Hi. One of our toy brands wants a foldable mini camera quadcopter for beginners, about 200,000 a year, made for us under contract. Kids fly it indoors from the 2.4 GHz controller we already have and watch the picture on a phone over Wi-Fi. The camera should be set by hand anywhere from level to straight down. A beginner must be able to let go of the sticks and have it hover on the spot, and it should notice a wall on any of its four sides. With everything turning it should stay inside a 330 mm square. Folded, the craft has to fit our retail carton, 180 x 240 x 100 mm inside.

I'm after 100 g, one 3.7 V lithium cell, about 15 W in hover and 7.5 minutes in the air. The battery must swap without tools and charge off the craft from the micro-USB lead we already pack. It will hit walls and furniture every day. Ordinary knocks shouldn't break it, and the propellers must never be able to touch each other. Any folding joint has to take the 0.34 N·m toy torque test against its stop. Leave somewhere to hook on a set of propeller guards later, about 8 g the set.

Ex-works cost for the craft, without controller, should be under 12 dollars. The maker is an ordinary toy-electronics factory: die casting, moulding, sheet and wire work, a toolroom, printing and plating, circuit assembly and long hand-assembly lines. Suppliers nearby do turned and headed parts, springs, rubber, extrusions, cells, and brushed or brushless motors.

# The design

**What the brief asks of the structure**

I plan with 115 g, because small craft gain weight. Hover then needs 115 g × 9.81 / 4 = 0.28 N per rotor. The structural cases are 0.34 N·m at a folding joint, and a knock that I set at 30 N nearly halfway out on an arm.

**1. Big, slow propellers**

A 130 mm disc giving 0.28 N needs at least 0.28^1.5 / √(2 × 1.2 × 0.0133) = 0.83 W of air power. At an estimated 22% from cell to air, electronics included, hover takes 15 W, which is the whole budget. Half the diameter would double the air power. The rotors stand 160 mm apart in front, 157 mm behind and 156 mm fore and aft. The swept outline is 290 × 286 mm, with at least 26 mm between discs.

**2. Geared brushed motors**

In hover a rotor needs about 3.4 mN·m at 4,700 rpm, and 5.3 mN·m at full throttle.
- Direct drive from a 7 × 20 mm coreless motor fails on torque: this size gives about 1 mN·m.
- A brushless motor could drive the propeller directly, but four motors with three-phase drivers work against the 12 dollars.
- A 12-tooth pinion on a 73-tooth gear, module 0.3, gives 6.08:1. At 85% efficiency the motor supplies 5.3 / (6.08 × 0.85) = 1.03 mN·m at full throttle and 0.66 mN·m in hover.

The motor stands shaft down in a tower 12.75 mm inboard of the rotor. A hardened 1.96 mm journal runs in two brass bushes of 2 mm bore, 13.85 mm between centres. The gear hub below and the collar above leave 0.4 mm of end float.

**3. An elbow in each arm**

- Rigid arms lose: the pods alone would span 188 × 184 mm, and the carton is 180 mm wide.
- One hinge at the body loses: the arms are 70 mm from hinge to rotor and the hinges 78 mm apart, so front and rear arms would lie over each other's length at one level.
- An elbow 32 mm out, folding 130°, puts the two rotors of a side 38 mm apart, with about 9 mm between pods.

The outer arm turns on a post of the inner arm's top and a ring of its bottom. A screw on the axis keeps the fork from springing open. At each stop a ridge on the outer arm clicks into the groove of a moulded finger. One outer arm has ridges for both hands, so one shape serves all four corners and saves a mould.

At the open stop the cheek is solid. It bears over about 3 × 5 mm, some 2.7 mm from the pivot: 0.34 N·m / 2.7 mm = 126 N, or about 8 MPa.

The folded stop lies farther out. The bare 0.7 mm side wall would take 0.34 N·m / 13.5 mm = 25 N there on its cut edge, at about 5.6 MPa, and 16 N of it would push that free edge inward. So the wall has a solid block behind it. The folded arm bears over about 4.5 × 5 mm, some 12 mm from the pivot: 28 N, or about 1.3 MPa.

**4. A shoulder that yields to a blow**

Each inner arm can swing 12° away from the waist. A stiffer finger holds it, at an estimated 180 mN·m against 40 at the elbow, so unfolding need not move it. That is 180 / 70 = 2.6 N at the rotor. With all four arms at their far stops the closest shafts are 138.3 mm apart, so the discs still clear by 8 mm. The stop pin stands 8.9 mm from the post: 30 N × 32 / 8.9 = 108 N. Acting about 0.9 mm above the foot of the 3 mm ABS pin, that bends it to some 37 MPa, and ABS yields at about 40 MPa. That is too close, so the pin and its slot must be made larger before release. The toy torque test loads the pin less: 0.34 N·m / 8.9 mm = 38 N.

**5. Battery in the tail, camera in the nose**

A 600 mAh cell holds 2.22 Wh, which is 8.9 minutes at 15 W. The pack slides out at the tail on a finger latch. Bevelled lower edges refuse it upside down. Two tinned brass blades enter its 10 A socket; full throttle draws 6.4 A. The charger and micro-USB socket sit in the pack, so it charges by itself.

The camera turns on two pins with O-rings squeezed 20%, from 5° up to 90° down. The 4 mm of stand height leaves the camera 0.8 mm off the ground at any tilt.

**6. Sensing and wiring**

A downward flow camera, a barometer and an inertial sensor hold the hover. A module on the roof has an infrared emitter to each side and a receiver on top, in a well that shuts off direct light. Each arm carries two motor leads and two lamp leads to one four-way plug. Their whole path opens at seams, so they are laid in with the plug already on.

**7. Materials and what moulding asks**

At 200,000 a year nearly every structural piece is moulded.
- Arms and pods: PA6 with 0.7 mm walls, tough and light.
- Body shells: ABS, with 1.0 mm walls and a 0.9 mm belly. The upper shell's side walls have 1.5° of draft. Most window edges where mould halves shut on each other lean 3°.
- Propellers: PP, which bends in a strike.
- Gear and collar acetal, pinion PA6.
- Rotor shaft: stainless 420, headed from wire, hardened and ground.
- Bushes: turned brass. Battery blades: stamped brass.
- Nose bar and camera ring: ABS, chromed.

Of six sockets between the shells, one locates, one is a slot pointing at it and four are clear. Small errors in hole distance therefore do not stop the shells closing.

**Bought in**

Motors, cell with protection board, camera modules, Wi-Fi video board, LEDs, infrared parts, switch, plugs and sockets, O-rings, tape and thread-forming screws in four sizes.

**Order of assembly**

1. Populate and test the boards.
2. Press bushes into the pods and pinions on the motors. Push in each motor, grease the tube between the bushes, put in the shaft with its gear, and press on the collar.
3. Fit lamp board and cover to each pod, lay the outer arm in the inner arm's bottom, add the top and screw the elbow.
4. Build the camera, and fit lenses and lamps to the nose bar. Build the pack and weld its lid. Screw the obstacle module to the upper shell.
5. Fill the lower shell, drop the arms on their posts, plug in, and stand the power button on its switch.
6. Plug in the module, close the shells with six screws from below, fit propellers by hand of rotation, and slide in the battery.

**Service**

A propeller comes off with one screw. The gear overlaps the motor, so a motor change means pulling the collar and shaft first. I accept that for a compact pod.

**Check against the brief**

- 330 mm square: met, 290 × 286 mm.
- Carton: met, about 174 × 158 × 66 mm folded with the blades laid beside each other. The blades must be turned by hand before folding.
- 100 g: missed. The pieces add up to an estimated 115 g. With walls already at 0.7 to 1.0 mm I see no cheap way to shed 15 g, so a question to the buyer: is 115 g plus the elbow catches acceptable, if hover power, flight time and lift pass their tests?
- 3.7 V cell: met. 15 W and 7.5 minutes: to be tested; they need 84% of the cell's energy, and the weight of the elbow catches will push hover past the estimated 15 W. To hold 15 W, that weight must be saved elsewhere or the propeller made more efficient.
- Lift: to be tested. An estimated 45 g per rotor gives 180 / 115 = 1.57 times the weight, and less with the elbow catches or on a spent cell. With 8 g of guards it is 180 / 123 = 1.46.
- Hover hold, wall sensing, controller link and Wi-Fi picture: to be tested.
- Camera from level to straight down: met.
- Tool-free swap and micro-USB charging: met.
- Propellers never touching: missed. With the elbows open they clear by 8 mm even at the shoulder stops. But a push toward the waist of about 40 mN·m / 38 mm = 1.1 N at a pod folds its elbow, and then the discs overlap. Before release each elbow must get a catch that locks it open until a hand frees it, and the motors must stay off unless all four are locked. The model has neither yet: its elbows are still held open only by the moulded fingers. To be worked out are the catch's place in the fork, and how the controller learns that it has locked, since all four ways of each arm's plug are taken. The catch adds weight and cost, and has to be tested against knocks toward the waist, which the arm can then no longer dodge by folding.
- Surviving daily knocks: to be tested, once the shoulders' stop pins are thicker. A knocked arm stays back until it is pushed home.
- 0.34 N·m: to be tested, toward folding on the locked catches too. The bearing stress is low at both elbow stops, at most about 8 MPa where damp PA6 yields at about 40 MPa, but the thin outer arm is in both load paths.
- Finger clicks: to be tested. Dry nylon is much stiffer than damp, so they will vary.
- Guards: met as a hook-on place, a slot 3.8 mm high round each pod's outer end.
- 12 dollars: not costed. Pieces, bought parts and assembly time, catches included, have to be priced before release. Brushed motors, the shared outer arm and moulded detents serve it.
- 200,000 a year: served by moulded, headed and stamped pieces.

design.py (build123d, millimetres) builds the pieces and their assembly, and ends with product, the parts list, where each made piece names the folder of its shop programs. Its other words: bodies: what moves as one, the first standing still; joins: how the copies of a body hold; joints: a tree, each at 0 in the pose drawn; after: joints that move first; holds_by: the pair that keeps a setting, or hand, or load; stops: copies that meet at the end of a range; couples: gears, screws, belts and cables; followers: pushed along until they touch; cables: drawn only; order: each copy with the way it comes from, and how far; show: about six seconds of the product at work; comes_out: pulls right out; limbs: a latch, tab or flap that bends as part of its piece; yearly: how many are made in a year; spec: the ratings, loads, sizes and flows of such a product; turn: leaves its place by turning; drives: what moves each axis; balances: it walks, flies, swims or balances. Part 1 of 3:

FILE: design.py
"""Foldable mini camera quadcopter. The nose points to -y, the craft's left is +x, and it stands on z = 0."""

import functools
import itertools
import math

from build123d import *


# ---------------------------------------------------------------- moulding
WALL, TOP_WALL, RIB = 1.0, 1.0, 1.1  # lower shell, upper shell, and their ribs
SKIN = 1.05  # camera and nose bar
ARM_WALL = 0.7  # arms and pods: nylon fills thinner than ABS, which keeps the mass
THIN = 0.9  # belly, module, battery pack, webs and bosses
DRAFT = 1.5  # faces that show
RIB_DRAFT = 0.7  # ribs, bosses and bores
SHUT_OFF = 3  # draft of windows' edges, along which the mould's halves shut on each other
CORNER_R, FOOT_R = 0.5, 0.3  # inside, between two walls and at the foot of a rib or boss
SEAM = 15  # height of the parting of body, arms and pods
SCREW, PILOT, CLEAR, HEAD_ROOM, BOSS = 1.4, 1.1, 1.55, 3.0, 3.2  # thread-forming screw 1.4
BIG_SCREW, BIG_PILOT, BIG_CLEAR, BIG_HEAD_ROOM, BIG_BOSS = 1.7, 1.35, 1.9, 3.5, 3.4  # thread-forming screw 1.7
CLAMPED = 1.2  # plastic under a screw's head
FIT = 0.2  # play across a moulded seat
LEAD_IN = 0.3
STEP_H, STEP_PLAY = 0.6, 0.05  # the stepped lip at a housing's seam

# ---------------------------------------------------------------- axes
ARM_ANGLE = 34  # an open arm from the x axis
FRONT_HINGE, REAR_HINGE = (22, -39), (20.5, 39)
INNER_ARM, OUTER_ARM = 32, 38  # shoulder to elbow, elbow to rotor
# The elbows fold the craft. A shoulder only gives way under a blow; at its far stop the propellers' discs are still 8 apart
SWING, FOLD = 12, 130
TILT_AXIS = (0, -69.5, 8.7)
TILT_UP, TILT_DOWN = 5, 90
# name: side, end, blade angle; front left and rear right turn clockwise
ARMS = {"front left": (1, -1, 66), "rear right": (-1, 1, 51), "front right": (-1, -1, 67), "rear left": (1, 1, -7)}

# ---------------------------------------------------------------- body
STAND = 4  # the feet hold the body's origin this high, so that the camera clears the ground by 0.8 at any tilt
NOSE, TAIL, BELLY = -77.5, 57, 1
FLOOR = BELLY + THIN
# left half of the plan at the seam, nose to tail: x, y, corner radius
HALF_PLAN = [(12.5, NOSE, 5), (27.6, -68.5, 2.5), (29.5, -31, 2.5), (22, -22, 10), (22, 20, 3), (27.6, 25.5, 2), (26.5, 53, 4), (17, TAIL, 5)]
# the roof across the body: y, crown's height, x and height of the shoulder crease, height of the flank facet at ROOF_EDGE
ROOF = [(-80, 27.0, 23, 25.8, 18.5), (-60, 30.8, 24.5, 29.4, 22.8), (-40, 33.7, 24.5, 32.4, 27), (-20, 35.1, 19, 34.3, 26.5),
        (0, 35.6, 16.5, 34.8, 22.3), (20, 35.5, 16.5, 34.6, 20.3), (40, 34.7, 17, 33.8, 20), (60, 33.2, 17.5, 32.3, 19.6)]
ROOF_EDGE = 33
# the sunk panel of the nose: height at the nose, its rise, half its floor, its banks' angle
VALLEY_Z, VALLEY_SLOPE, VALLEY_HALF, VALLEY_BANK = 25.5, 11.6, 10.7, 30
CHINE_Z, CHINE_IN, BELLY_IN = 4.4, 0.7, 2.8  # the lower shell leans in to the chine, then bevels to the belly
RAMP_Y, RAMP = -66, 23  # the belly rises toward the nose
CHIN_HALF, CHIN_TOP = 19.4, 19.7  # the nose wall rises between the lamps
NOSE_RIB = (14.2, 19.2, 0.6)  # raised strip each side of the camera: from x, to x, height
SLOT_LOW, SLOT_HIGH, SLOT_ANGLE = 6.8, 22.7, 25  # arm slots
SLOT_LIP = 23.2  # along the front slot's far edge, where its end is squared off
PLINTH_HALF, PLINTH_Y, PLINTH_TOP, LEDGE_TOP = 11.2, (-14.7, 14), 43.3, 36.2
VENTS, VENT_X, VENT_SIZE = (-2, 12, 24), 18.6, (1.8, 6.5)
BUTTON_Y, BUTTON_D, BUTTON_GAP, BUTTON_KEY, BUTTON_KEY_END, BUTTON_FLANGE = -43.3, 9.4, 0.2, 5, -37.6, 0.9
POST_D, POST_COLLAR, POST_SOCKET = 5.5, 7.6, 1.2  # posts; the upper shell's bosses enter their tips
# The front left socket locates the upper shell, the rear right is a slot that points at it, and the other four are clear
SOCKET_CLOSE, SOCKET_CLEAR = BIG_BOSS + 0.1, BIG_BOSS + 0.5
SHELL_CLEAR = 2.1  # coarse clearance for the shell screws
STOP_PIN, STOP_PIN_AT, STOP_PIN_L = 3, (7.8, -4.3), 1.8  # both stops of a shoulder, 8.9 from its post: 110 N for 30 N at the elbow
STEP_Y, STEP_RIBS = (-29, 24), (-12, 5)  # the seam's lip along the waist, and ribs behind it
NOSE_SCREW = (16, -62)
FEET, FOOT_D = [(23, -58), (22, 32.5)], 3.4
BAY_OPENINGS = [(22, 32, 3, (0, 36.5)), (18, 11, 3, (0, 11))]  # the battery shows through the belly
BELLY_VENT_PITCH, BELLY_VENT_SIZE = 3.7, (2.3, 14)
BELLY_VENTS = {-7: (-4, -2, -1, 0, 1, 2, 4), -23: (-4, -3, -2, 2, 3, 4), -51: (-5, -4, 4, 5)}  # y, and places in pitches
# Detents: a V ridge on the arm bears on one flank of a finger's groove, and so presses the arm on its stop. An elbow lets go at about
# 40 mN m (1 N at the pod, more in dry nylon), a shoulder only at 180 (2.6 N)
RIDGE_HALF_ANGLE, RIDGE_R, PRELOAD = 33, 0.2, 0.2  # the fingers are drawn as moulded, and so into their ridges
# finger: bearing from the arm, radius of its face, thickness at tip and root, width each side of its groove, top
SHOULDER_FINGER = (134, 7, (1.5, 2.6), (-3.5, 3.5), 17.5)
SHOULDER_RIDGE = (7.7, 5, 0, 2.5)  # radius of its tip and of its base, from z, to z
FINGER_RIB = (1.5, 3.4)  # height and spacing of the ribs at its root

# ---------------------------------------------------------------- nose bar and camera
BAR_TOP = [(0, 23.8), (11, 23.8), (14, 25.4), (25, 24.8), (30, 22.6)]  # upper edge, x and z
BAR_END, BAR_PROUD, BAR_BACK, BAR_PLAY = -67.3, 0.2, 1.3, 0.1
BAR_TABS = ((3, 7), (16, 19))  # below and above, from x to x
LAMP_X, LAMP_Z, LAMP_CUP, LAMP_FLOOR, LAMP_SEAT = 23.4, 20.4, 5.6, -68.6, -66.4
LENS_FLAT = 0.4  # on the lens's rim, deep in the cup, where it makes room for the gate's vestige
LED_D, LED_FLANGE, LED_DOME, LED_PITCH = 3, 3.8, 4.2, 2.54  # 3 mm LED
CAMERA_W, CAMERA_H, CAMERA_R = 18, 12.8, 6.4
CAMERA_FRONT, CAMERA_BACK, RING_T, RING_HOLE = 9.2, 4, 1.2, 6.2
CAMERA_PIN, CAMERA_PIN_END, CAMERA_SCREW_X = 3.6, 12, 5.7
O_RING, O_RING_X, O_RING_SQUEEZE = (3.5, 1), 10, 0.2  # on each pin, for about 14 mN m of friction
RING_PEG, RING_PEG_AT = 1.5, (5.3, 3.4)
POCKET_HALF, POCKET_TOP, POCKET_BACK, CHEEK_TOP = 9.3, 15.9, -63, 12
POCKET_WALL_TOP = 8  # the low wall behind the camera
SENSOR, SENSOR_T, BARREL_D, BARREL_L = 7, 4.6, 5, 1.8  # camera module
RIBBON_SLOT = (7.4, 1.6)  # passes the tail of a 21-way ribbon of 0.3 pitch, 6.6 wide

# ---------------------------------------------------------------- obstacle module, about the middle of its seam
MODULE_AT = (0, 0.6, 51.7)
MODULE_W, MODULE_L, MODULE_HALF, MODULE_R = 25.2, 32, 8.4, 4.2
EYE_D, EYE_RECESS, SIDE_EYE, TOP_EYE = 6, 0.9, 4.2, 5
MODULE_SCREWS = [(-6.2, -7.3), (6.2, 7.3)]
RECEIVER, RECEIVER_PROUD = (6.4, 5.6, 2.8), 1.5  # its dome stands above the cap, where level echoes reach it
LOOM_AT, LOOM_HOLE = (2, -4.8), (11.2, 3.6, 1)  # passes the plug
MODULE_VENTS = [(11.5, 12, 2, (-2.5, 5.6)), (11, 4, 2, (2.5, -11.5))]  # through its floor and the plinth
IR_BOARD, IR_BOARD_Z = (18, 20.4), -2.9
EMITTER_BEND = 1.5  # from an emitter's flange to its legs

# ---------------------------------------------------------------- inner arm, about its shoulder at the seam; +y is the side of the window
INNER_HALF, INNER_UP, INNER_DOWN, INNER_BEVEL, ROOT_R = 7.75, 7.6, 8.1, 1.2, 5.5
INNER_TIP, INNER_TIP_HALF, INNER_TIP_BEVEL = 37, 4.2, 4
ROOT_SHOULDERS = (1.5, 7)  # where the root reaches full width on the window's side and on the other
INNER_TAB_X = 13
INNER_VENT = (9, 5.6, 2.8, (19, -2.4))  # in the underside
LIP_END, LIP_HALF = 40.5, 3.5
AXIAL_PLAY, PIVOT_PLAY, SLEEVE_WALL = 0.1, 0.1, 0.6
# The elbow turns on a screwed post through its deck and on a ring in its bore. The leads are laid in a gap of the ring
ROOT_BORE, ROOT_DECK, RING_L, RING_GAP, TIE_SEAT, TIE_JOINT = 7.6, 1.25, 1.9, 2.4, -6.7, -2.7
# At this bearing the open ridge of one hand is the folded ridge of the other, so two ridges serve both
ELBOW_FINGER = (180 + FOLD / 2, 4.95, (1.5, 1.9), (-5.5, 1.5), 4.1)
ELBOW_FINGER_RIB, FINGER_RAMP = (2.2, 1.9), (0.7, 0.4)  # height and spacing of the ribs at its root; run and rise of its lead-in
ELBOW_RIDGE = (5.55, 4, 2.7, 4.1)
ELBOW_STRUTS = ((-50, 3.2), (15, 1.6), (95, 1.2))  # bearing, thickness
STOP_BLOCK_X = 1.2  # from here on the lower cheek is solid, where the open arm bears on it
FOLD_BLOCK = (18, 23)  # from x, to x: a block behind the lower side wall, where the folded arm bears on it
FORK_RIB = (15, 4.2, 0.9)  # backs the window's sill: from x, at y, thickness

# ---------------------------------------------------------------- outer arm and pod, about the rotor at the seam; +x points outward
OUTER_HALF, OUTER_UP, OUTER_DOWN, OUTER_STEP = 4.75, 4.1, 4.9, 0.15  # the step is the seam along its sides
POD_R, POD_UP, POD_DOWN, POD_TAIL, POD_TAIL_HALF = 13.75, 8.2, 10.7, 18, 8.4
POD_CROWN, POD_BOSS, POD_BOSS_TOP, TUBE_END = 10.3, 6, 11.7, -3.3
SPOKES, SPOKE_PITCH, SPOKE_W, SPOKE_R = 8, 34, 1.5, (5, 11.3)  # eight openings
GUARD_SLOT, GUARD_SLOT_H = 51, 3.8  # half its angle
TOWER, TOWER_R, TOWER_TOP, TOWER_WINDOW, TOWER_SILL = 10, 3, 18.4, 2.8, 12.3
TOWER_CORES, TOWER_GRIP = (9.6, 3.4, 1.65), 2.8  # its corners are cored out up to where it grips the can
POD_SCREWS = (-19.8, -26.5)
CHANNEL_HALF, COVER_END = 3.8, -29.1  # the outer arm is open below, and shut by a tongue of the pod's cover
POD_LAMP, POD_LAMP_X, POD_LAMP_Z, POD_LAMP_HOLE, POD_LED_X = (10, 6.5), 1, -8.5, 4, 2
LEAD_Y, LEAD_TAPE_X = 2.8, -8  # the lamp's leads along the floor
POD_VENTS = (15, 5.4, 7.4)  # length, width, distance from the middle; in the floor

# ---------------------------------------------------------------- drive
MODULE, PINION_TEETH, GEAR_TEETH, SHIFT, BACKLASH = 0.3, 12, 73, 0.3, 0.1
MOTOR_X = -MODULE * (PINION_TEETH + GEAR_TEETH) / 2
MOTOR_D, MOTOR_L, MOTOR_SHAFT, MOTOR_SHAFT_L, MOTOR_FACE = 7, 20, 1, 5, -3.8  # coreless motor 720
MOTOR_SEAT, MOTOR_ROOM = MOTOR_D - 0.1, MOTOR_D + 0.3  # over the crush ribs, and between them
PINION_Z, PINION_L, PINION_BORE, PINION_CAP = -7.7, 2.8, 0.95, (2.2, 0.6)  # the cap stops on the shaft's end
PINION_ROOM = 2.6  # from the motor's axis to the cover's rib under its face
GEAR_Z, GEAR_W, GEAR_HUB, GEAR_HUB_Z, GEAR_HOLES = -7, 2, 4.4, (-7, -3.75), (6, 5.2, 6.2)
SHAFT_D, JOURNAL, SHAFT_END = 2.1, 1.96, 1.9  # each step passes through what sits on the one before
SHAFT_TOP, SHAFT_HEAD, SHAFT_POINT, KNURL_BITE = 18.5, (3, 0.6), (0.2, 0.3), 0.09
BUSH_D, BUSH_BORE, BUSH_L, BUSH_CHAMFER, BUSH_Z = 3.6, 2, 1.5, 0.2, (-3.55, 10.3)
# Pressed home, the gear on the shaft's head and the collar on its tip, the rotor has 0.4 of end float.
COLLAR_D, COLLAR_Z, SPIGOT_D, SPIGOT_TOP, SPIGOT_FLAT, FLAT_Z = 4.2, 12, 3.7, 27, 1.4, 22
SHAFT_L, SHAFT_JOURNAL = SHAFT_TOP - GEAR_HUB_Z[0], (GEAR_HUB_Z[1] - GEAR_HUB_Z[0], COLLAR_Z - GEAR_HUB_Z[0])  # from under its head

# ---------------------------------------------------------------- propeller, heights from the seam
HUB_D, HUB_Z, HUB_TOP, HUB_PAD, HUB_WEB = 5.8, 16, 33.3, (10.5, 5.8, 4), 1.6
# radius, leading edge y and z, trailing edge y and z, thickness
BLADE = [(1.5, 2.0, 32.3, -2.0, 30.2, 1.1), (6, 3.9, 32.4, -4.4, 28.5, 1.1), (11, 5.3, 32.5, -7.9, 26.3, 1.0), (16, 6.0, 32.6, -11.8, 24.3, 0.9),
         (20.5, 6.1, 32.7, -13.9, 23.7, 0.9), (25, 6.0, 32.7, -13.1, 24.9, 0.8), (30, 5.7, 32.7, -11.2, 26.8, 0.8), (37, 5.3, 32.7, -9.2, 28.5, 0.8),
         (45, 4.9, 32.7, -7.6, 29.7, 0.8), (53, 4.4, 32.7, -6.2, 30.6, 0.8), (59, 4.0, 32.7, -5.0, 31.1, 0.8), (62.5, 3.3, 32.6, -4.0, 31.4, 0.8),
         (64.3, 2.2, 32.4, -2.6, 31.6, 0.8), (65, 0.9, 32.2, -1.1, 31.9, 0.8)]
CAMBER = 0.055  # of the chord

# ---------------------------------------------------------------- battery
PACK_HALF, PACK_Y, PACK_Z, BAY_PLAY = 14, (4, 57.3), (2.1, 14.7), 0.2
CELL, CELL_Y, TAPE_T = (25, 42, 7.5), 34.3, 0.5  # pouch cell 752540 with its protection board
PACK_KEY = 1.6  # the pack's lower edges are bevelled and the bay's mouth is filled to match, so it goes in one way up
WELD_RIDGE = 0.3  # energy director on the case's rim
LATCH_W, LATCH_T, LATCH_GAP, LATCH_ROOT, LATCH_END, BARB, LATCH_PLAY, LATCH_STOP = 16, 1.2, 0.6, 44, 60, 1.0, 0.35, 1.65
CELL_GUARD = (20, 13, 0.25)  # covers the pouch under the latch
PACK_SOCKET, SOCKET_EAR, FUNNEL = (10, 5, 5.5), 1, 0.7  # the funnels take up 0.6 of sideways play
BAY_LIP_Y, BAY_LIP_X, BAY_RAMP, RAILS, RAIL_TOP = (10, 17), 11.8, (4.5, 2), ((19, 26), (35, 50)), 4.2
KEEL_Y = (42, 51.5)  # a rib under the roof that holds the pack level on its way in
USB = (7.5, 5.6, 2.6)  # micro-USB B receptacle
CHARGER_HALF, CHARGER_Y, CHARGER_PEG, CHARGER_PEG_AT, CHARGE_LAMP = 9.5, (5.1, 12.9), 1.3, (7.3, 7.2), (-7.3, 11.2)
CONTACT_X, CONTACT_T, CONTACT_PINS, CONTACT_Z, CONTACT_TIP = 2.5, 0.5, (-3, 0), (9.8, 12.3), 8

# ---------------------------------------------------------------- boards and plugs
BOARD_T, BOARD_Z, BOARD_HALF, BOARD_Y = 0.8, 15, 14.5, (-48.5, 2.5)
BOARD_TOP = BOARD_Z + BOARD_T
BOARD_SCREWS = [(x, y) for x in (-11.5, 11.5) for y in (-45.5, -0.5)]
ARM_SOCKET_X, ARM_SOCKET_Y = 11.3, (-26.5, -10.5)  # JST PH, four ways
# sockets of 1.25 pitch: ways, place
SIGNAL_SOCKETS = {"left lamp": (2, (9.5, -38)), "right lamp": (2, (-9.5, -38)), "video": (4, (0, -36.5)), "module": (7, (0, -7.5))}
BAROMETER_AT, AERIAL_AT = (5, -14), (5.5, -33.2)
SWITCH, SWITCH_H, SWITCH_TRAVEL, BUTTON_PLAY = 6, 5, 0.25, 0.4  # the button rests on the switch, with this play up to the shell
VIDEO_BOARD, VIDEO_Y, VIDEO_VENT = (18, 24), -47, (16, 2.4)
TAPE, TAPE_PITCH = (16, 5), 17  # two strips under the video board, two under the cell
FLOW_Y, FLOW_HOLE = -22, 5.2


# ================================================================ shapes that mouldings share
def slope(degrees):
    return math.tan(math.radians(degrees))


def polar(radius, degrees, about=(0, 0)):
    return about[0] + radius * math.cos(math.radians(degrees)), about[1] + radius * math.sin(math.radians(degrees))


def row_of(ways, pitch):
    return [(k - (ways - 1) / 2) * pitch for k in range(ways)]


def both_sides(half):
    """A whole outline from its half at +x."""
    return [*half, *[(-c[0], *c[1:]) for c in reversed(half) if c[0]]]


def oblong(x0, x1, y0, y1, r=0):
    return [(x0, y0, r), (x1, y0, r), (x1, y1, r), (x0, y1, r)]


def centred(w, h, r=0, at=(0, 0)):
    return oblong(at[0] - w / 2, at[0] + w / 2, at[1] - h / 2, at[1] + h / 2, r)


def outline(corners, z=0, inset=0, least=0.2):
    """A closed wire at height z through corners (x, y, radius), set in all round; a rounded corner keeps the radius least."""
    if sum(a[0] * b[1] - b[0] * a[1] for a, b in zip(corners, [*corners[1:], corners[0]])) < 0:
        corners = corners[::-1]
    points, bends, edges = [Vector(c[0], c[1], z) for c in corners], [], []
    for k, p in enumerate(points):
        a, b = (p - points[k - 1]).normalized(), (points[(k + 1) % len(points)] - p).normalized()
        turn, inward = math.atan2(a.cross(b).Z, a.dot(b)), Vector(-a.Y - b.Y, a.X + b.X)
        way, tip = math.copysign(1, turn), p + inward * (inset / (1 + a.dot(b)))
        r = max(corners[k][2] - way * inset, least) if len(corners[k]) > 2 and corners[k][2] else 0
        reach = r * math.tan(abs(turn) / 2)
        bends.append((tip - a * reach, tip + inward.normalized() * (way * r * (1 / math.cos(turn / 2) - 1)), tip + b * reach))
    for (start, middle, end), following in zip(bends, [*bends[1:], bends[0]]):
        if (end - start).length > 1e-6:
            edges.append(Edge.make_three_point_arc(start, middle, end))
        if (following[0] - end).length > 1e-6:
            edges.append(Edge.make_line(end, following[0]))
    return Wire(edges)


def tapered(corners, *levels, least=0.2):
    """A solid through one outline at several levels (z, inset)."""
    return Solid.make_loft([outline(corners, z, inset, least) for z, inset in sorted(levels)], ruled=True)


def drafted(corners, wide, narrow, inset=0, draft=DRAFT):
    """A prism that has its outline at the height wide and leans in toward the height narrow."""
    return tapered(corners, (wide, inset), (narrow, inset + abs(narrow - wide) * slope(draft)))


def rib(corners, tip, root, draft=RIB_DRAFT):
    """A prism that has its outline at its tip and thickens toward its root."""
    return drafted(corners, tip, root, draft=-draft)


def slab(corners, z0, z1, inset=0):
    return Solid.extrude(Face(outline(corners, z0, inset)), (0, 0, z1 - z0))


def pin(d, at, z0, z1):
    return Solid.make_cylinder(d / 2, abs(z1 - z0), Plane((*at, min(z0, z1))))


def cone(at, z0, d0, z1, d1):
    (z0, d0), (z1, d1) = sorted([(z0, d0), (z1, d1)])
    return Solid.make_cone(d0 / 2, d1 / 2, z1 - z0, Plane((*at, z0)))


def peg(d, at, tip, root, draft=RIB_DRAFT):
    """A boss or core pin of diameter d at its tip."""
    return cone(at, tip, d, root, d + 2 * abs(tip - root) * slope(draft))


def rounded(shape, radius, low=-math.inf, high=math.inf):
    """The solid with a radius on each sharp edge that lies between two heights."""
    solid, sides = shape.solid(), {}
    for face in solid.faces():
        for edge in face.edges():
            sides.setdefault(edge, []).append(face.normal_at(edge @ 0.5))
    return solid.fillet(radius, [edge for edge, normals in sides.items() if low < edge.center().Z < high and normals[0].get_angle(normals[-1]) > 8])


def along_y(solid):
    """Lays a solid drawn along z on its side: its x and y become x and z, its z becomes y."""
    return solid.mirror(Plane.XY).rotate(Axis.X, 90)


def along_x(solid):
    """The same across the body: its x and y become y and z, its z becomes x."""
    return solid.rotate(Axis.X, 90).rotate(Axis.Z, 90)


def tangent_at(x, radius, point):
    """The y at which the line from a point above a circle about the origin, touching it, crosses the upright tangent at x."""
    angle = math.atan2(point[1], point[0]) - math.copysign(math.acos(radius / math.hypot(*point)), x)
    return (radius - x * math.cos(angle)) / math.sin(angle)


def v_apex(tip):
    """Where the flanks of a ridge with a rounded tip would meet."""
    return tip + RIDGE_R / math.sin(math.radians(RIDGE_HALF_ANGLE)) - RIDGE_R


def finger_section(size, thickness):
    """Along +x from its hinge. A narrow side is bevelled behind, to clear the wall that it stands by, and in front, to lead the ridge in."""
    _, face, _, (low, high), _ = size
    back, (run, rise) = face + thickness, FINGER_RAMP
    narrow = [(back, high - 1), (back - 0.45, high), (face + rise, high), (face, high - run)]
    side = [(back, high, 0.3), (face, high, 0.3)] if high == -low else narrow
    return [(face, low, 0.3), (back, low, 0.3), *side]


def finger(size, ridge_size, root):
    """A tapered detent finger with one groove, which stands beside a hinge at the origin."""
    bearing, face, (thin, thick), _, top = size
    apex, lean = v_apex(ridge_size[0]), (top - root) * slope(RIB_DRAFT)
    half = (apex - face) * slope(RIDGE_HALF_ANGLE)
    groove = [(face, half), (apex, 0, RIDGE_R + 0.05), (face, -half)]
    blade = Solid.make_loft([outline([*finger_section(size, thick - 2 * lean), *groove], root, -lean),
                             outline([*finger_section(size, thin), *groove], top)], ruled=True)
    return blade.rotate(Axis.Z, bearing)


def ridge(size, bearing, at=(0, 0)):
    tip, base, z0, z1 = size
    apex, high = v_apex(tip), 1.5
    half = high * slope(RIDGE_HALF_ANGLE)
    corners = [(base, -half), (apex - high, -half), (apex, 0, RIDGE_R), (apex - high, half), (base, half)]
    return slab(corners, z0, z1).rotate(Axis.Z, bearing).translate((*at, 0))


def off_groove(ridge_size):
    """The angle by which a ridge stops short of its groove's middle, which preloads the finger."""
    return math.degrees(PRELOAD * slope(RIDGE_HALF_ANGLE) / ridge_size[0])


def step_lip(plan, wall, seam, way):
    """The inner half of a wall, carried on past its seam."""
    return slab(plan, seam, seam + way * STEP_H, wall / 2).cut(slab(plan, seam - way, seam + 2 * way, wall))


def step_rebate(plan, wall, seam, way):
    """The room for that lip in the other half."""
    return slab(plan, seam - way, seam + way * (STEP_H + STEP_PLAY), wall / 2 - STEP_PLAY)


def spigot(d, at, tip, root, draft=0):
    """A round pin with a lead-in at its tip."""
    neck = tip + math.copysign(LEAD_IN, root - tip)
    return cone(at, tip, d - 2 * LEAD_IN, neck, d).fuse(peg(d, at, neck, root, draft) if draft else pin(d, at, neck, root))


def shoulder(name):
    """Where an arm is hinged, the way it points, and its hand."""
    side, end, _ = ARMS[name]
    x, y = FRONT_HINGE if end < 0 else REAR_HINGE
    return (side * x, y), end * ARM_ANGLE if side > 0 else 180 - end * ARM_ANGLE, -side * end


def stop_pin_at(name):
    at, heading, hand = shoulder(name)
    return polar(hand * STOP_PIN_AT[1], heading + 90, polar(STOP_PIN_AT[0], heading, at))


# ================================================================ body
PLAN = both_sides(HALF_PLAN)
RING_SEAT = CAMERA_PIN / 2 + O_RING[1] * (1 - O_RING_SQUEEZE)
PLINTH = oblong(-PLINTH_HALF, PLINTH_HALF, *PLINTH_Y, 2)
SHELL_SCREWS = [(side * x, y) for x, y in (FRONT_HINGE, REAR_HINGE, NOSE_SCREW) for side in (1, -1)]
POST_FLOOR = SLOT_HIGH - POST_SOCKET
BAY, BAY_ROOF = PACK_HALF + BAY_PLAY, PACK_Z[1] + BAY_PLAY


def roof(inset):
    sections = []
    for y, crown, x, z, flank in ROOF:
        fall = math.atan2(z - flank, ROOF_EDGE - x)
        x, z, crown, flank = x - inset * math.tan(fall / 2), z - 1.02 * inset, crown - 1.02 * inset, flank - 1.02 * inset / math.cos(fall)
        corners = [(x, y, z), (ROOF_EDGE, y, flank), (ROOF_EDGE, y, 5), (-ROOF_EDGE, y, 5), (-ROOF_EDGE, y, flank), (-x, y, z)]
        sections.append(Wire([*(Edge.make_line(a, b) for a, b in zip(corners, corners[1:])),
                              Edge.make_three_point_arc(corners[-1], (0, y, crown), corners[0])]))
    return Solid.make_loft(sections)


def valley(inset):
    bank = both_sides([(VALLEY_HALF, 0), (VALLEY_HALF + 6, 6 * slope(VALLEY_BANK)), (VALLEY_HALF + 6, 10)])
    return along_y(slab(bank, -6, 55, -inset)).rotate(Axis.X, VALLEY_SLOPE).translate((0, NOSE, VALLEY_Z))


@functools.cache
def upper_body(inset=0, radius=0):
    """The outside of the upper shell; set in by a wall and rounded, the room under it."""
    low = SEAM - bool(inset)
    walls = drafted(PLAN, low, 40, inset - (SEAM - low) * slope(DRAFT))
    plinth, top = drafted(PLINTH, PLINTH_TOP - inset, 28, inset, -RIB_DRAFT), roof(inset)
    if not radius:
        return (walls & top).cut(valley(inset)).fuse(plinth)
    creases = [edge for edge in top.edges() if edge.length > TAIL - NOSE and abs(edge.center().X) < ROOF_EDGE - 1]
    hull = rounded(walls & top.fillet(radius, creases), radius, low=SEAM)
    return hull.cut(valley(inset)).fuse(rounded(plinth, radius, low=LEDGE_TOP + 1))


def ramp(inset=0):
    return slab(oblong(-35, 35, -20, 5), -10, inset).rotate(Axis.X, -RAMP).translate((0, RAMP_Y, BELLY))


@functools.cache
def lower_body(inset=0, radius=0):
    """The same for the lower shell."""
    levels = (SEAM, inset), (CHINE_Z + 0.25 * inset, CHINE_IN + inset), (BELLY + inset * THIN / WALL, BELLY_IN + 0.55 * inset)
    hull = tapered(PLAN, *levels, least=0.2 + 1.2 * radius).cut(ramp(inset))
    return rounded(hull, radius, high=SEAM - 1) if radius else hull


def arm_slots(z):
    """The inner arms' openings in a shell's walls, from the seam to z."""
    slots, half, back = [], INNER_HALF + 0.1, -SLOT_ANGLE
    flare = (SEAM - SLOT_LOW) * (slope(SHUT_OFF) - slope(DRAFT))  # their edges lean more than the arms' sides
    for name, (_, end, _) in ARMS.items():
        at, heading, hand = shoulder(name)
        edge = lambda s: polar(s, back, polar(half, back - 90))
        far = [edge(SLOT_LIP + 20), edge(0)] if end > 0 else [edge(SLOT_LIP + 20), edge(SLOT_LIP), polar(2.5, ARM_ANGLE + 180, edge(SLOT_LIP)),
                polar(2.5, back - 90, edge(0))]
        corners = [(x, hand * y) for x, y in [(0, half), (45, half), *far]]
        past = math.copysign(1, SEAM - z)
        slots.append(drafted(corners, SEAM + past, z, -slope(SHUT_OFF) - flare, SHUT_OFF).rotate(Axis.Z, heading).translate((*at, 0)))
    return slots


def bar_opening():
    """The nose bar's place in the upper shell."""
    profile, top = both_sides([(30, SEAM - 1), *BAR_TOP[:0:-1]]), 27
    ends = drafted(oblong(-29, 29, NOSE - 2, BAR_END + BAR_PLAY), top, SEAM - 1, (top - BAR_TOP[-2][1]) * slope(SHUT_OFF), -SHUT_OFF)
    return along_y(slab(profile, NOSE - 3, BAR_END + 2, -BAR_PLAY)) & ends


def keyhole(grow=0):
    """The button's outline: round, with a key to the rear."""
    return pin(BUTTON_D + 2 * grow, (0, BUTTON_Y), 27, 37).fuse(slab(oblong(-BUTTON_KEY / 2, BUTTON_KEY / 2, BUTTON_Y, BUTTON_KEY_END, 0.6),
            27, 37, -grow))


def panel_layer(low, high):
    """A layer parallel to the sunk panel of the nose."""
    return slab(oblong(-30, 30, 5, 65), low, high).rotate(Axis.X, VALLEY_SLOPE).translate((0, NOSE, VALLEY_Z))


BUTTON_UNDER = -TOP_WALL - BUTTON_PLAY - THIN


def make_power_button():
    with BuildPart() as button:
        add(keyhole() & panel_layer(BUTTON_UNDER + THIN, 0.1))
        add(keyhole(BUTTON_FLANGE) & panel_layer(BUTTON_UNDER, BUTTON_UNDER + THIN))  # flange under the shell
        add(pin(BUTTON_D - 2 * WALL - FIT, (0, BUTTON_Y), 27, 37) & panel_layer(BUTTON_UNDER - 1, -WALL), mode=Mode.SUBTRACT)
        # a cross that straddles the switch, so that the button stands by itself while the shells are closed
        span = SWITCH + FIT + 2 * RIB
        cross = [rib(centred(*size, at=(0, BUTTON_Y)), BOARD_TOP + 1.5, 34) & panel_layer(-30, -WALL / 2) for size in ((span, RIB), (RIB, span))]
        add([blade.cut(slab(centred(SWITCH + FIT, SWITCH + FIT, at=(0, BUTTON_Y)), BOARD_TOP, BOARD_TOP + SWITCH_H)) for blade in cross])
    return button.part


def on_module(point):
    return MODULE_AT[0] + point[0], MODULE_AT[1] + point[1]


def waist(grow=0):
    """The stretch of the body's seam that has a lip."""
    return slab(oblong(-35, 35, *STEP_Y), 0, SLOT_HIGH, -grow)


def round_feet(builder, longer=0):
    """A radius where the ribs or bosses just added meet what they stand on."""
    fillet([edge for edge in builder.edges(Select.NEW) if edge.length > longer], FOOT_R)


def make_upper_shell():
    with BuildPart() as shell:
        add(upper_body())
        add(rib(oblong(-PLINTH_HALF - 1.2, PLINTH_HALF + 1.2, PLINTH_Y[0] + 1.5, PLINTH_Y[1] + 1, 1.5), LEDGE_TOP, 34.6))  # ledge round the plinth
        add(upper_body(TOP_WALL, CORNER_R), mode=Mode.SUBTRACT)
        add([*arm_slots(SLOT_HIGH), bar_opening()], mode=Mode.SUBTRACT)
        add([slab(centred(*VENT_SIZE, 0.5, (side * VENT_X, y)), 29, 37) for side in (1, -1) for y in VENTS], mode=Mode.SUBTRACT)
        # screw bosses; those at the shoulders have ribs that keep the arms down
        clip = upper_body(TOP_WALL / 2).fuse(slab(centred(30, 20, at=TILT_AXIS[:2]), 0, SEAM))
        bosses = [spigot(BIG_BOSS, at, POST_FLOOR, 36, RIB_DRAFT) for at in SHELL_SCREWS]
        add([boss & clip for boss in bosses[4:]])
        round_feet(shell)
        ribs = [*bosses[:4], *(rib(centred(RIB, 8, at=at), SLOT_HIGH, 36) for at in SHELL_SCREWS[:4])]
        # ribs that close the camera's seats
        seat = along_x(pin(2 * RING_SEAT, TILT_AXIS[1:], -15, 15))
        ribs += [rib(centred(RIB, 2 * RING_SEAT - FIT, at=(side * O_RING_X, TILT_AXIS[1])), TILT_AXIS[2] + 1.2, 36).cut(seat) for side in (1, -1)]
        add([part & clip for part in ribs])
        # the battery's keel, with a ramp toward the mouth
        (y0, y1), (run, rise) = KEEL_Y, BAY_RAMP
        keel = [(y0 - 1, BAY_ROOF), (y1 - run, BAY_ROOF), (y1 + 1, BAY_ROOF + rise * (1 + 1 / run)), (y1 + 1, 37), (y0 - 1, 37)]
        ribs = [rib(oblong(-THIN / 2, THIN / 2, y0, y1), BAY_ROOF - 1, 36) & along_x(slab(keel, -2, 2))]
        # ribs that reach down behind the lower shell's lip
        flank, places = HALF_PLAN[3][0] - WALL - 2 * STEP_PLAY, list(itertools.product((1, -1), STEP_RIBS))
        section = lambda side, y, more=0: oblong(side * (flank - 1.2), side * (flank + more), y - WALL / 2, y + WALL / 2)
        ribs += [rib(section(*place, 0.4), SEAM + STEP_H + 0.1, 36) for place in places]
        add([part & clip for part in ribs])
        round_feet(shell, longer=4)
        add(step_rebate(PLAN, WALL, SEAM, 1) & waist(FIT), mode=Mode.SUBTRACT)
        add([slab(section(*place), SEAM - 1.2, SEAM + STEP_H + 0.1) for place in places])
        add([peg(BIG_PILOT - 0.2, at, 36, POST_FLOOR, 0.55) & upper_body(TOP_WALL + 0.2) for at in SHELL_SCREWS], mode=Mode.SUBTRACT)
        add(keyhole(BUTTON_GAP), mode=Mode.SUBTRACT)
        add([pin(BIG_CLEAR, on_module(at), 40, 45) for at in MODULE_SCREWS], mode=Mode.SUBTRACT)
        add(slab(centred(*LOOM_HOLE, on_module(LOOM_AT)), 40, 45, -THIN - 0.1), mode=Mode.SUBTRACT)
        add([slab(centred(*size, on_module(at)), 40, 45) for *size, at in MODULE_VENTS], mode=Mode.SUBTRACT)
    return shell.part


def battery_mouth():
    return rib(oblong(-BAY, BAY, TAIL - 5, TAIL + 3), FLOOR, SEAM + 1)


def camera_pocket():
    """Open to the front and downward."""
    arch = [(POCKET_HALF + 0.2, -1), (POCKET_HALF, POCKET_TOP, 4)]
    return along_y(slab(both_sides(arch), NOSE - 3, POCKET_BACK + 1)) & rib(oblong(-15, 15, NOSE - 2, POCKET_BACK), POCKET_TOP + 1, -1)


def camera_seats():
    """Open upward: tight on the O-rings, and clear of the pins in the lips beyond them."""
    y, z, seats = TILT_AXIS[1], TILT_AXIS[2], []
    for r, reach in ((RING_SEAT, O_RING_X + 0.85), (CAMERA_PIN / 2 + FIT, CAMERA_PIN_END + 1)):
        seat = [(y - r, z - r, r), (y + r, z - r, r), (y + r, z + 0.4), (y + r + LEAD_IN, CHEEK_TOP + 1), (y - r - LEAD_IN, CHEEK_TOP + 1),
                (y - r, z + 0.4)]
        seats.append(along_x(tapered(seat, (-reach, 0), (reach, 0))) & drafted(centred(2 * reach, 20, at=(0, y)), CHEEK_TOP + 1, 0, draft=RIB_DRAFT))
    return seats


def under_lip(lift=0):
    """All that lies below the battery's lips, which rise toward the mouth."""
    (y0, y1), (run, rise), z = BAY_LIP_Y, BAY_RAMP, BAY_ROOF + lift
    return along_x(slab([(y0 - 2, -1), (y1 + 2, -1), (y1 + 2, z + rise * (1 + 2 / run)), (y1 - run, z), (y0 - 2, z)], -20, 20))


def lip_prism(corners, root):
    """Has its outline at the bay's roof, and widens toward the belly."""
    return drafted(corners, BAY_ROOF + 4, root, 4 * slope(SHUT_OFF), -SHUT_OFF)


def bay_windows():
    """Under the lips that keep the battery down."""
    return [lip_prism(oblong(side * (BAY_LIP_X - 0.5), side * BAY, BAY_LIP_Y[0] - 0.5, BAY_LIP_Y[1] + 0.5), 0) & under_lip() for side in (1, -1)]


def post_sockets():
    """In the posts' tips, for the upper shell's bosses."""
    pilot, far = SHELL_SCREWS[0], SHELL_SCREWS[3]
    bearing = math.degrees(math.atan2(far[1] - pilot[1], far[0] - pilot[0]))
    slot = slab(centred(SOCKET_CLEAR, SOCKET_CLOSE, SOCKET_CLOSE / 2), POST_FLOOR, SLOT_HIGH).rotate(Axis.Z, bearing).translate((*far, 0))
    return [slot, *(pin(SOCKET_CLOSE if at == pilot else SOCKET_CLEAR, at, POST_FLOOR, SLOT_HIGH) for at in SHELL_SCREWS if at != far)]


def screw_wells(grow=0):
    """The hollows of the posts, open to the belly."""
    wells = [peg(BIG_HEAD_ROOM + grow, at, POST_FLOOR - CLAMPED + grow / 2, 0) for at in SHELL_SCREWS]
    return wells + [peg(POST_COLLAR - 2 * THIN + grow, at, SLOT_LOW - THIN + grow / 2, 0) for at in SHELL_SCREWS[:4]]


def nose_skin(front, back):
    """The layer of the upper nose between two insets."""
    return drafted(PLAN, SEAM, 27, front).cut(drafted(PLAN, SEAM, 27, back))


def footed(feature, root):
    """A feature of the lower shell's floor, with a radius all round its foot."""
    floor = slab(centred(40, 40), root, FLOOR)
    whole = feature.fuse(floor).solid()
    feet = [edge for edge in new_edges(feature, floor, combined=whole) if edge.center().Z > FLOOR - 0.01]
    return whole.fillet(FOOT_R, feet) & slab(centred(30, 30), FLOOR, SLOT_HIGH)


def make_lower_shell():
    with BuildPart() as shell:
        add(lower_body())
        proud = NOSE_RIB[2]
        strips = tapered(PLAN, (CHIN_TOP - 0.8, 0.1 - proud), (SEAM, -proud), (CHINE_Z + 2.4, CHINE_IN - proud - 0.1), (CHINE_Z + 1, CHINE_IN + 0.6))
        for side in (1, -1):
            add(strips & tapered(oblong(side * NOSE_RIB[0], side * NOSE_RIB[1], NOSE - 2, -70), (0, 0.3), (SEAM, 0), (CHIN_TOP, 0.1)))
        add([lower_body(WALL, CORNER_R), drafted(PLAN, SEAM, 27, WALL, -RIB_DRAFT)], mode=Mode.SUBTRACT)
        chin = drafted(PLAN, SEAM, CHIN_TOP).cut(drafted(PLAN, SEAM, CHIN_TOP, WALL + 0.15, -RIB_DRAFT))
        add(chin & drafted(oblong(-CHIN_HALF, CHIN_HALF, NOSE - 2, -70), SEAM, CHIN_TOP))
        add([*arm_slots(SLOT_LOW), battery_mouth()], mode=Mode.SUBTRACT)
        add(step_lip(PLAN, WALL, SEAM, 1) & waist())
        add([cone((side * x, y), -STAND, FOOT_D - 0.7, BELLY, FOOT_D) for x, y in FEET for side in (1, -1)])
        root = FLOOR - THIN / 2
        # the shoulder posts' collars, the screw bosses and the flow camera's well
        post = lambda at: spigot(POST_D, at, SLOT_HIGH, root, RIB_DRAFT)
        standing = [*(peg(POST_COLLAR, at, SLOT_LOW, root) for at in SHELL_SCREWS[:4]), *map(post, SHELL_SCREWS[4:])]
        standing += [peg(BOSS, at, BOARD_Z, root) for at in BOARD_SCREWS]
        standing.append(rib(centred(SENSOR + FIT + 2 * RIB, SENSOR + FIT + 2 * RIB, 1, (0, FLOW_Y)), FLOOR + 2, root))
        # battery bay: rails, lips and the end stop
        for side in (1, -1):
            standing += [rib(oblong(side * (BAY + 0.1), side * (BAY + 0.1 + RIB), *ends), RAIL_TOP, root) for ends in RAILS]
            standing.append(lip_prism(oblong(side * BAY_LIP_X, side * (BAY + RIB), *BAY_LIP_Y), root) & under_lip(RIB))
        standing.append(rib(oblong(-7, 7, PACK_Y[0] - 0.1 - RIB, PACK_Y[0] - 0.1), RAIL_TOP, root))
        add(standing)
        round_feet(shell)
        add([post(at) for at in SHELL_SCREWS[:4]])  # shoulder posts
        add(post_sockets(), mode=Mode.SUBTRACT)
        # the shoulders' fingers, each tied to its post by two low ribs, and their stop pins, each tied to the sill
        bearing, face = SHOULDER_FINGER[:2]
        roots = [rib(oblong(POST_D / 2, face + 0.5, y - RIB / 2, y + RIB / 2), FLOOR + FINGER_RIB[0], root) for y in row_of(2, FINGER_RIB[1])]
        spring = footed(finger(SHOULDER_FINGER, SHOULDER_RIDGE, root).fuse(*(tie.rotate(Axis.Z, bearing) for tie in roots)), root)
        for name in ARMS:
            (at, heading, hand), (x, y) = shoulder(name), stop_pin_at(name)
            add((spring if hand > 0 else spring.mirror(Plane.XZ)).rotate(Axis.Z, heading).translate((*at, 0)))
            tie = rib(oblong(x, math.copysign(30, x), y - STOP_PIN / 2 - 0.1, y + STOP_PIN / 2 + 0.1), SLOT_LOW, root)
            add([tie & lower_body(WALL / 2), spigot(STOP_PIN, (x, y), SEAM - INNER_DOWN + STOP_PIN_L, SLOT_LOW)])
            add(peg(STOP_PIN, (x, y), SLOT_LOW, root) & lower_body(WALL / 2))
        add([pin(PILOT, at, BOARD_Z, BOARD_Z - 4) for at in BOARD_SCREWS], mode=Mode.SUBTRACT)
        # the camera's cheeks, which also back the nose bar
        cheek = POCKET_HALF + 1.6
        add(rib(oblong(-cheek, cheek, NOSE - 1, POCKET_BACK + 1.1), POCKET_WALL_TOP, root) & lower_body(WALL / 2))
        fillet(shell.edges(Select.NEW).sort_by(Axis.Y)[-1], FOOT_R)
        for side in (1, -1):
            add(rib(oblong(side * (POCKET_HALF - 1), side * cheek, NOSE - 1, TILT_AXIS[1] + 4.5), CHEEK_TOP, root) & lower_body(WALL / 2))
            add(rib(oblong(side * POCKET_HALF, side * CAMERA_PIN_END, TILT_AXIS[1] - 4.2, TILT_AXIS[1] + 4.2), CHEEK_TOP, root) & lower_body(WALL / 2))
            add(rib(oblong(side * (POCKET_HALF + 0.25), side * (cheek - 0.1), NOSE + 0.6, NOSE + 3.6), CHIN_TOP, CHEEK_TOP - 1))
            add(rib(oblong(side * (POCKET_HALF + 0.3), side * (cheek - 0.15), NOSE + BAR_BACK + 0.3, NOSE + 3.5), 22.5, CHIN_TOP - 1))
        add([camera_pocket(), *camera_seats()], mode=Mode.SUBTRACT)
        for side in (1, -1):  # the keys in the bay's mouth
            key = [(BAY - PACK_KEY - 0.7, root), (BAY + 0.5, root), (BAY + 0.5, root + PACK_KEY + 1.2)]
            add(along_y(slab([(side * x, z) for x, z in key], TAIL - 4, TAIL)) & lower_body(0.1))
        add(bay_windows(), mode=Mode.SUBTRACT)
        # seat of the flow camera, and vents
        add(slab(centred(SENSOR + FIT, SENSOR + FIT, at=(0, FLOW_Y)), FLOOR, FLOOR + 3), mode=Mode.SUBTRACT)
        add(pin(FLOW_HOLE, (0, FLOW_Y), 0, FLOOR), mode=Mode.SUBTRACT)
        add([slab(centred(*BELLY_VENT_SIZE, BELLY_VENT_SIZE[0] / 2, (k * BELLY_VENT_PITCH, y)), 0, FLOOR + 1)
             for y, places in BELLY_VENTS.items() for k in places], mode=Mode.SUBTRACT)
        add([slab(centred(*VIDEO_VENT, VIDEO_VENT[1] / 2, (0, VIDEO_Y + y)), 0, FLOOR + 1) for y in (-3.8, 0, 3.8, 14)], mode=Mode.SUBTRACT)
        add([slab(centred(*opening), 0, FLOOR + 1) for opening in BAY_OPENINGS], mode=Mode.SUBTRACT)
        add(screw_wells(), mode=Mode.SUBTRACT)
        add([pin(SHELL_CLEAR, at, SEAM, POST_FLOOR) for at in SHELL_SCREWS], mode=Mode.SUBTRACT)
    return shell.part


# ================================================================ nose
LAMPS = [(side * LAMP_X, LAMP_Z) for side in (1, -1)]


def make_nose_bar():
    step = CHIN_HALF + BAR_PLAY
    face = both_sides([(step, CHIN_TOP + BAR_PLAY), (step, SEAM + BAR_PLAY), (30, SEAM + BAR_PLAY), *BAR_TOP[:0:-1]])
    with BuildPart() as bar:
        add(nose_skin(-BAR_PROUD, BAR_BACK) & along_y(slab(face, NOSE - 2, BAR_END)))
        for at in LAMPS:
            add(along_y(peg(LAMP_CUP + 2 * THIN, at, BAR_END, NOSE)) & drafted(PLAN, SEAM, 27, 0.3))
            add(along_y(pin(LED_D + 2 * SKIN + 0.1, at, BAR_END, LAMP_SEAT)))
            add(along_y(pin(LAMP_CUP, at, LAMP_FLOOR, LAMP_FLOOR - 1)), mode=Mode.SUBTRACT)
            add(along_y(peg(LAMP_CUP, at, LAMP_FLOOR - 1, NOSE)), mode=Mode.SUBTRACT)
            add(along_y(pin(LED_D + FIT, at, LAMP_FLOOR, LAMP_SEAT)), mode=Mode.SUBTRACT)
        for side in (1, -1):  # tabs that hook behind the two shells
            for (x0, x1), z0, z1 in ((BAR_TABS[0], CHIN_TOP - 1.6, CHIN_TOP + 1.6), (BAR_TABS[1], 23.6, 26)):
                add(nose_skin(BAR_BACK - 0.12, BAR_BACK + THIN) & along_y(slab(oblong(side * x0, side * x1, z0, z1), NOSE, BAR_END)))
    return bar.part


def make_lamp_lens():
    r = (LAMP_CUP - FIT) / 2
    with BuildPart() as lens:
        with BuildSketch(Plane.XZ):
            with BuildLine():
                Polyline((r - WALL, 0.8), (r - WALL, 0), (r, 0), (r, 0.8))
                RadiusArc((r, 0.8), (0, 0.8 + r), -r)
                Line((0, 0.8 + r), (0, 0.8 + r - WALL))
                RadiusArc((0, 0.8 + r - WALL), (r - WALL, 0.8), r - WALL)
            make_face()
        revolve(axis=Axis.Z)
        split(bisect_by=Plane.YZ.offset(r - LENS_FLAT), keep=Keep.BOTTOM)
    return lens.part


# The camera's pieces lie about the tilt axis, looking along +z.
OVAL = centred(CAMERA_W, CAMERA_H, CAMERA_R)
CAMERA_SCREWS = [(side * CAMERA_SCREW_X, 0) for side in (1, -1)]
RING_PEGS = [(side * RING_PEG_AT[0], side * RING_PEG_AT[1]) for side in (1, -1)]
SENSOR_BACK = CAMERA_FRONT - SKIN - SENSOR_T


def half_pins(way):
    return [along_x(pin(CAMERA_PIN, (0, 0), side * (CAMERA_W / 2 - 0.6), side * CAMERA_PIN_END)) & slab(centred(30, 30), 0, way * 3)
            for side in (1, -1)]


def between_pins(grow=0):
    """The stretch of the camera's seam that has a lip."""
    return slab(centred(2 * CAMERA_SCREW_X, 2 * CAMERA_H), -2, 2, -grow)

def make_camera_housing():
    with BuildPart() as housing:
        add(drafted(OVAL, 0, CAMERA_FRONT, draft=RIB_DRAFT))
        add(drafted(OVAL, 0, CAMERA_FRONT - SKIN, SKIN, RIB_DRAFT), mode=Mode.SUBTRACT)
        add(step_rebate(OVAL, SKIN, 0, 1) & between_pins(STEP_PLAY), mode=Mode.SUBTRACT)
        add(half_pins(1))
        for x, y in CAMERA_SCREWS:
            add([peg(BOSS, (x, y), 0, CAMERA_FRONT - 0.5), rib(centred(2.2, BOSS - 0.1, at=(x * 1.2, y)), 0, CAMERA_FRONT - 0.5)])
            add(pin(PILOT, (x, y), 0, 4.5), mode=Mode.SUBTRACT)
        add(pin(BARREL_D + FIT, (0, 0), 0, CAMERA_FRONT), mode=Mode.SUBTRACT)
        add([pin(RING_PEG + FIT, at, CAMERA_FRONT - 2, CAMERA_FRONT) for at in RING_PEGS], mode=Mode.SUBTRACT)
    return housing.part


def camera_back_body(inset=0):
    return tapered(OVAL, (0, inset), (-2.2 + 0.3 * inset, 0.45 + inset), (-CAMERA_BACK + inset, 1.5 + 0.6 * inset))


def make_camera_back():
    with BuildPart() as back:
        add(camera_back_body())
        add(camera_back_body(SKIN), mode=Mode.SUBTRACT)
        add([*half_pins(-1), step_lip(OVAL, SKIN, 0, 1) & between_pins()])
        add([peg(CLEAR + 2 * SKIN, at, 0, 0.5 - CAMERA_BACK) for at in CAMERA_SCREWS])
        add([rib(centred(1.4, 1.4, at=(x * 1.3, y)), 0, 0.5 - CAMERA_BACK) & camera_back_body(SKIN / 2) for x, y in CAMERA_SCREWS])
        add([rib(centred(5, SKIN, at=(0, y)), SENSOR_BACK, 0.5 - CAMERA_BACK) for y in (-2.5, 2.5)])  # they bear on the module
        add([pin(CLEAR, at, 0, -CAMERA_BACK) for at in CAMERA_SCREWS], mode=Mode.SUBTRACT)
        add(slab(centred(*RIBBON_SLOT, 0.4), -CAMERA_BACK, 0), mode=Mode.SUBTRACT)
    return back.part


def make_camera_ring():
    with BuildPart() as ring:
        add(tapered(OVAL, (0, 0), (RING_T - 0.4, 0.05), (RING_T, 0.6)))
        add(cone((0, 0), 0, BARREL_D + 0.2, RING_T, RING_HOLE), mode=Mode.SUBTRACT)
        add([pin(RING_PEG, at, 0, -1.4) for at in RING_PEGS])
    return ring.part


# ================================================================ obstacle module
MODULE_PLAN = centred(MODULE_W, MODULE_L)
EYES = [(MODULE_W / 2, 0), (MODULE_L / 2, 90), (MODULE_W / 2, 180), (MODULE_L / 2, 270)]  # distance of the wall, bearing


@functools.cache
def module_body(inset=0):
    """Half of the module, above its seam."""
    with BuildPart() as half:
        add(drafted(MODULE_PLAN, 0, MODULE_HALF - inset, inset))
        fillet(half.edges().filter_by(Axis.Y).group_by(Axis.Z)[-1], MODULE_R - inset)
        ends = [half.faces().sort_by(Axis.Y)[k] for k in (0, -1)]
        fillet([edge for end in ends for edge in end.edges() if edge.center().Z > 0.1], 1.4 - inset)
    return half.part.solid()


def eyes():
    """A hole in each wall, half in the cap and half in the base; those at the front and rear lie in a recess."""
    holes = [along_x(pin(LED_D + FIT if bearing % 180 else SIDE_EYE, (0, 0), reach - 3, reach + 1)).rotate(Axis.Z, bearing)
             for reach, bearing in EYES]
    return holes + [along_x(pin(EYE_D, (0, 0), reach - EYE_RECESS, reach + 2)).rotate(Axis.Z, bearing) for reach, bearing in EYES[1::2]]


def module_corners(grow=0):
    """The stretches of the module's seam that have a lip."""
    return [slab(oblong(x * (EYE_D / 2 + 1.5), x * MODULE_W, y * (EYE_D / 2 + 1.5), y * MODULE_L), -2, 2, -grow) for x in (1, -1) for y in (1, -1)]


def module_half():
    with BuildPart() as half:
        add(module_body())
        add(module_body(THIN), mode=Mode.SUBTRACT)
        for reach, bearing in EYES[1::2]:
            pad = rib(oblong(reach - EYE_RECESS - WALL, reach - 0.6, -EYE_D / 2 - 1, EYE_D / 2 + 1), 0, MODULE_HALF - 0.5)
            add(pad.rotate(Axis.Z, bearing) & module_body(THIN / 2))
        add(eyes(), mode=Mode.SUBTRACT)
    return half.part


def make_module_cap():
    room, ceiling = centred(RECEIVER[0] + FIT, RECEIVER[1] + FIT, 0.5), MODULE_HALF - THIN
    with BuildPart() as cap:
        add(module_half())
        add([step_rebate(MODULE_PLAN, THIN, 0, 1) & corner for corner in module_corners(FIT)], mode=Mode.SUBTRACT)
        add([peg(BIG_BOSS, at, IR_BOARD_Z + BOARD_T, MODULE_HALF - 0.5) for at in MODULE_SCREWS])
        add([peg(BIG_PILOT - 0.12, at, ceiling - 0.2, IR_BOARD_Z, 0.55) for at in MODULE_SCREWS], mode=Mode.SUBTRACT)
        # a well that stands on the board and shuts the receiver off from the emitters
        add(drafted(room, IR_BOARD_Z + BOARD_T, MODULE_HALF - 0.5, -SKIN, -RIB_DRAFT))
        add(rib(room, ceiling, IR_BOARD_Z), mode=Mode.SUBTRACT)
        add(pin(TOP_EYE, (0, 0), 0, MODULE_HALF), mode=Mode.SUBTRACT)
    return cap.part


def make_module_base():
    with BuildPart() as base:
        add(module_half().mirror(Plane.XY))
        add([step_lip(MODULE_PLAN, THIN, 0, 1) & corner for corner in module_corners()])
        add([peg(BIG_CLEAR + 2 * THIN, at, IR_BOARD_Z, 0.5 - MODULE_HALF) for at in MODULE_SCREWS])
        add(slab(centred(*LOOM_HOLE, LOOM_AT), -MODULE_HALF - 1.2, -MODULE_HALF, -THIN))  # spigot that keys it to the plinth
        add([slab(centred(*hole), -MODULE_HALF - 2, 2 - MODULE_HALF) for hole in ((*LOOM_HOLE, LOOM_AT), *MODULE_VENTS)], mode=Mode.SUBTRACT)
        add([pin(BIG_CLEAR, at, -MODULE_HALF, 0) for at in MODULE_SCREWS], mode=Mode.SUBTRACT)
    return base.part


# ================================================================ inner arm
INNER_PLAN = [(-ROOT_R, -tangent_at(-ROOT_R, ROOT_R, (ROOT_SHOULDERS[1], INNER_HALF)), ROOT_R), (ROOT_SHOULDERS[1], -INNER_HALF, 3),
              (INNER_TIP - INNER_TIP_BEVEL, -INNER_HALF, 2), (INNER_TIP, -INNER_TIP_HALF, 2), (INNER_TIP, INNER_TIP_HALF, 2),
              (INNER_TIP - INNER_TIP_BEVEL, INNER_HALF, 2),
              (ROOT_SHOULDERS[0], INNER_HALF, 2), (-ROOT_R, tangent_at(-ROOT_R, ROOT_R, (ROOT_SHOULDERS[0], INNER_HALF)), ROOT_R)]
ELBOW = (INNER_ARM, 0)
WINDOW_UP, WINDOW_DOWN = OUTER_UP + AXIAL_PLAY, -OUTER_DOWN - AXIAL_PLAY


def inner_arm_body(way, inset=0):
    """The top (way 1) or the bottom (way -1); set in by a wall, the room in it."""
    if way < 0:
        return tapered(INNER_PLAN, (0, inset), (inset / 2 + 0.5 - INNER_DOWN, inset + 0.2), (inset - INNER_DOWN, 0.7 + inset / 2 + 0.2 * bool(inset)))
    return tapered(INNER_PLAN, (0, inset), (INNER_UP - INNER_BEVEL - 0.4 * inset, inset + 0.18), (INNER_UP - inset, INNER_BEVEL + 0.6 * inset))


def elbow_window(z):
    """What the outer arm sweeps out of the fork; its two sides are the elbow's stops."""
    half, past = OUTER_HALF + 0.02 - OUTER_STEP * (z < 0), -math.copysign(1, z)
    folded = lambda s: polar(s, FOLD, polar(half, FOLD + 90, ELBOW))
    return drafted([(INNER_ARM, -half), (INNER_ARM + 16, -half), (INNER_ARM + 16, 16), folded(24), folded(0)], past, z, -slope(DRAFT))


def lead_port():
    """Open to the seam, so that the leads are laid in with their plug on."""
    return rib(oblong(-ROOT_R - 2, 2.6 - ROOT_R, -4.2, -0.6), 3.6, -1, SHUT_OFF)


def sleeve(z, grow=0):
    """The bore that follows the shoulder post's draft, from the seam to z."""
    d = lambda height: POST_D + PIVOT_PLAY + grow + 2 * (SLOT_HIGH - LEAD_IN - SEAM - height) * slope(RIB_DRAFT)
    return cone((0, 0), 0, d(0), z, d(z))


def arm_ribs(root):
    """The sleeve that keeps the leads off the shoulder post, and the rib that backs the sill of the elbow's window"""
    start, y, thickness = FORK_RIB
    tube = peg(POST_D + PIVOT_PLAY + 2 * SLEEVE_WALL + 0.3, (0, 0), 0, root)
    sill = rib(oblong(start, INNER_ARM + 3.5, y - thickness / 2, y + thickness / 2), WINDOW_UP if root > 0 else WINDOW_DOWN, root)
    return [tube, sill & inner_arm_body(math.copysign(1, root), ARM_WALL / 2)]


def elbow_struts(z, root, hub):
    """The struts that tie the pivot to the open arm's stop and to the sill"""
    struts = [rib(oblong(hub / 2, INNER_HALF, -w / 2, w / 2), z, root).rotate(Axis.Z, bearing).translate((*ELBOW, 0)) for bearing, w in ELBOW_STRUTS]
    room = inner_arm_body(math.copysign(1, root), ARM_WALL / 2) & slab(oblong(0, INNER_TIP, -INNER_HALF, FORK_RIB[1]), -INNER_DOWN, INNER_UP)
    return [strut & room for strut in struts]


def head_wells(places, bottom, grow=0, seat=-CLAMPED):
    return [peg(HEAD_ROOM + grow, (x, 0), seat + grow / 2, bottom - 1) for x in places]


def stop_slot():
    """What the stop pin sweeps out of the arm's floor."""
    reach, start = math.hypot(*STOP_PIN_AT), math.degrees(math.atan2(STOP_PIN_AT[1], STOP_PIN_AT[0]))
    across, travel, half = STOP_PIN + 2 * FIT, 2 * reach * math.sin(math.radians(SWING / 2)), math.radians(SWING / 2)
    slot = slab(centred(across, STOP_PIN + travel + 0.04, STOP_PIN / 2, (reach * math.cos(half), 0)), -INNER_DOWN - 1, STOP_PIN_L + 1 - INNER_DOWN)
    return slot.rotate(Axis.Z, start + SWING / 2)
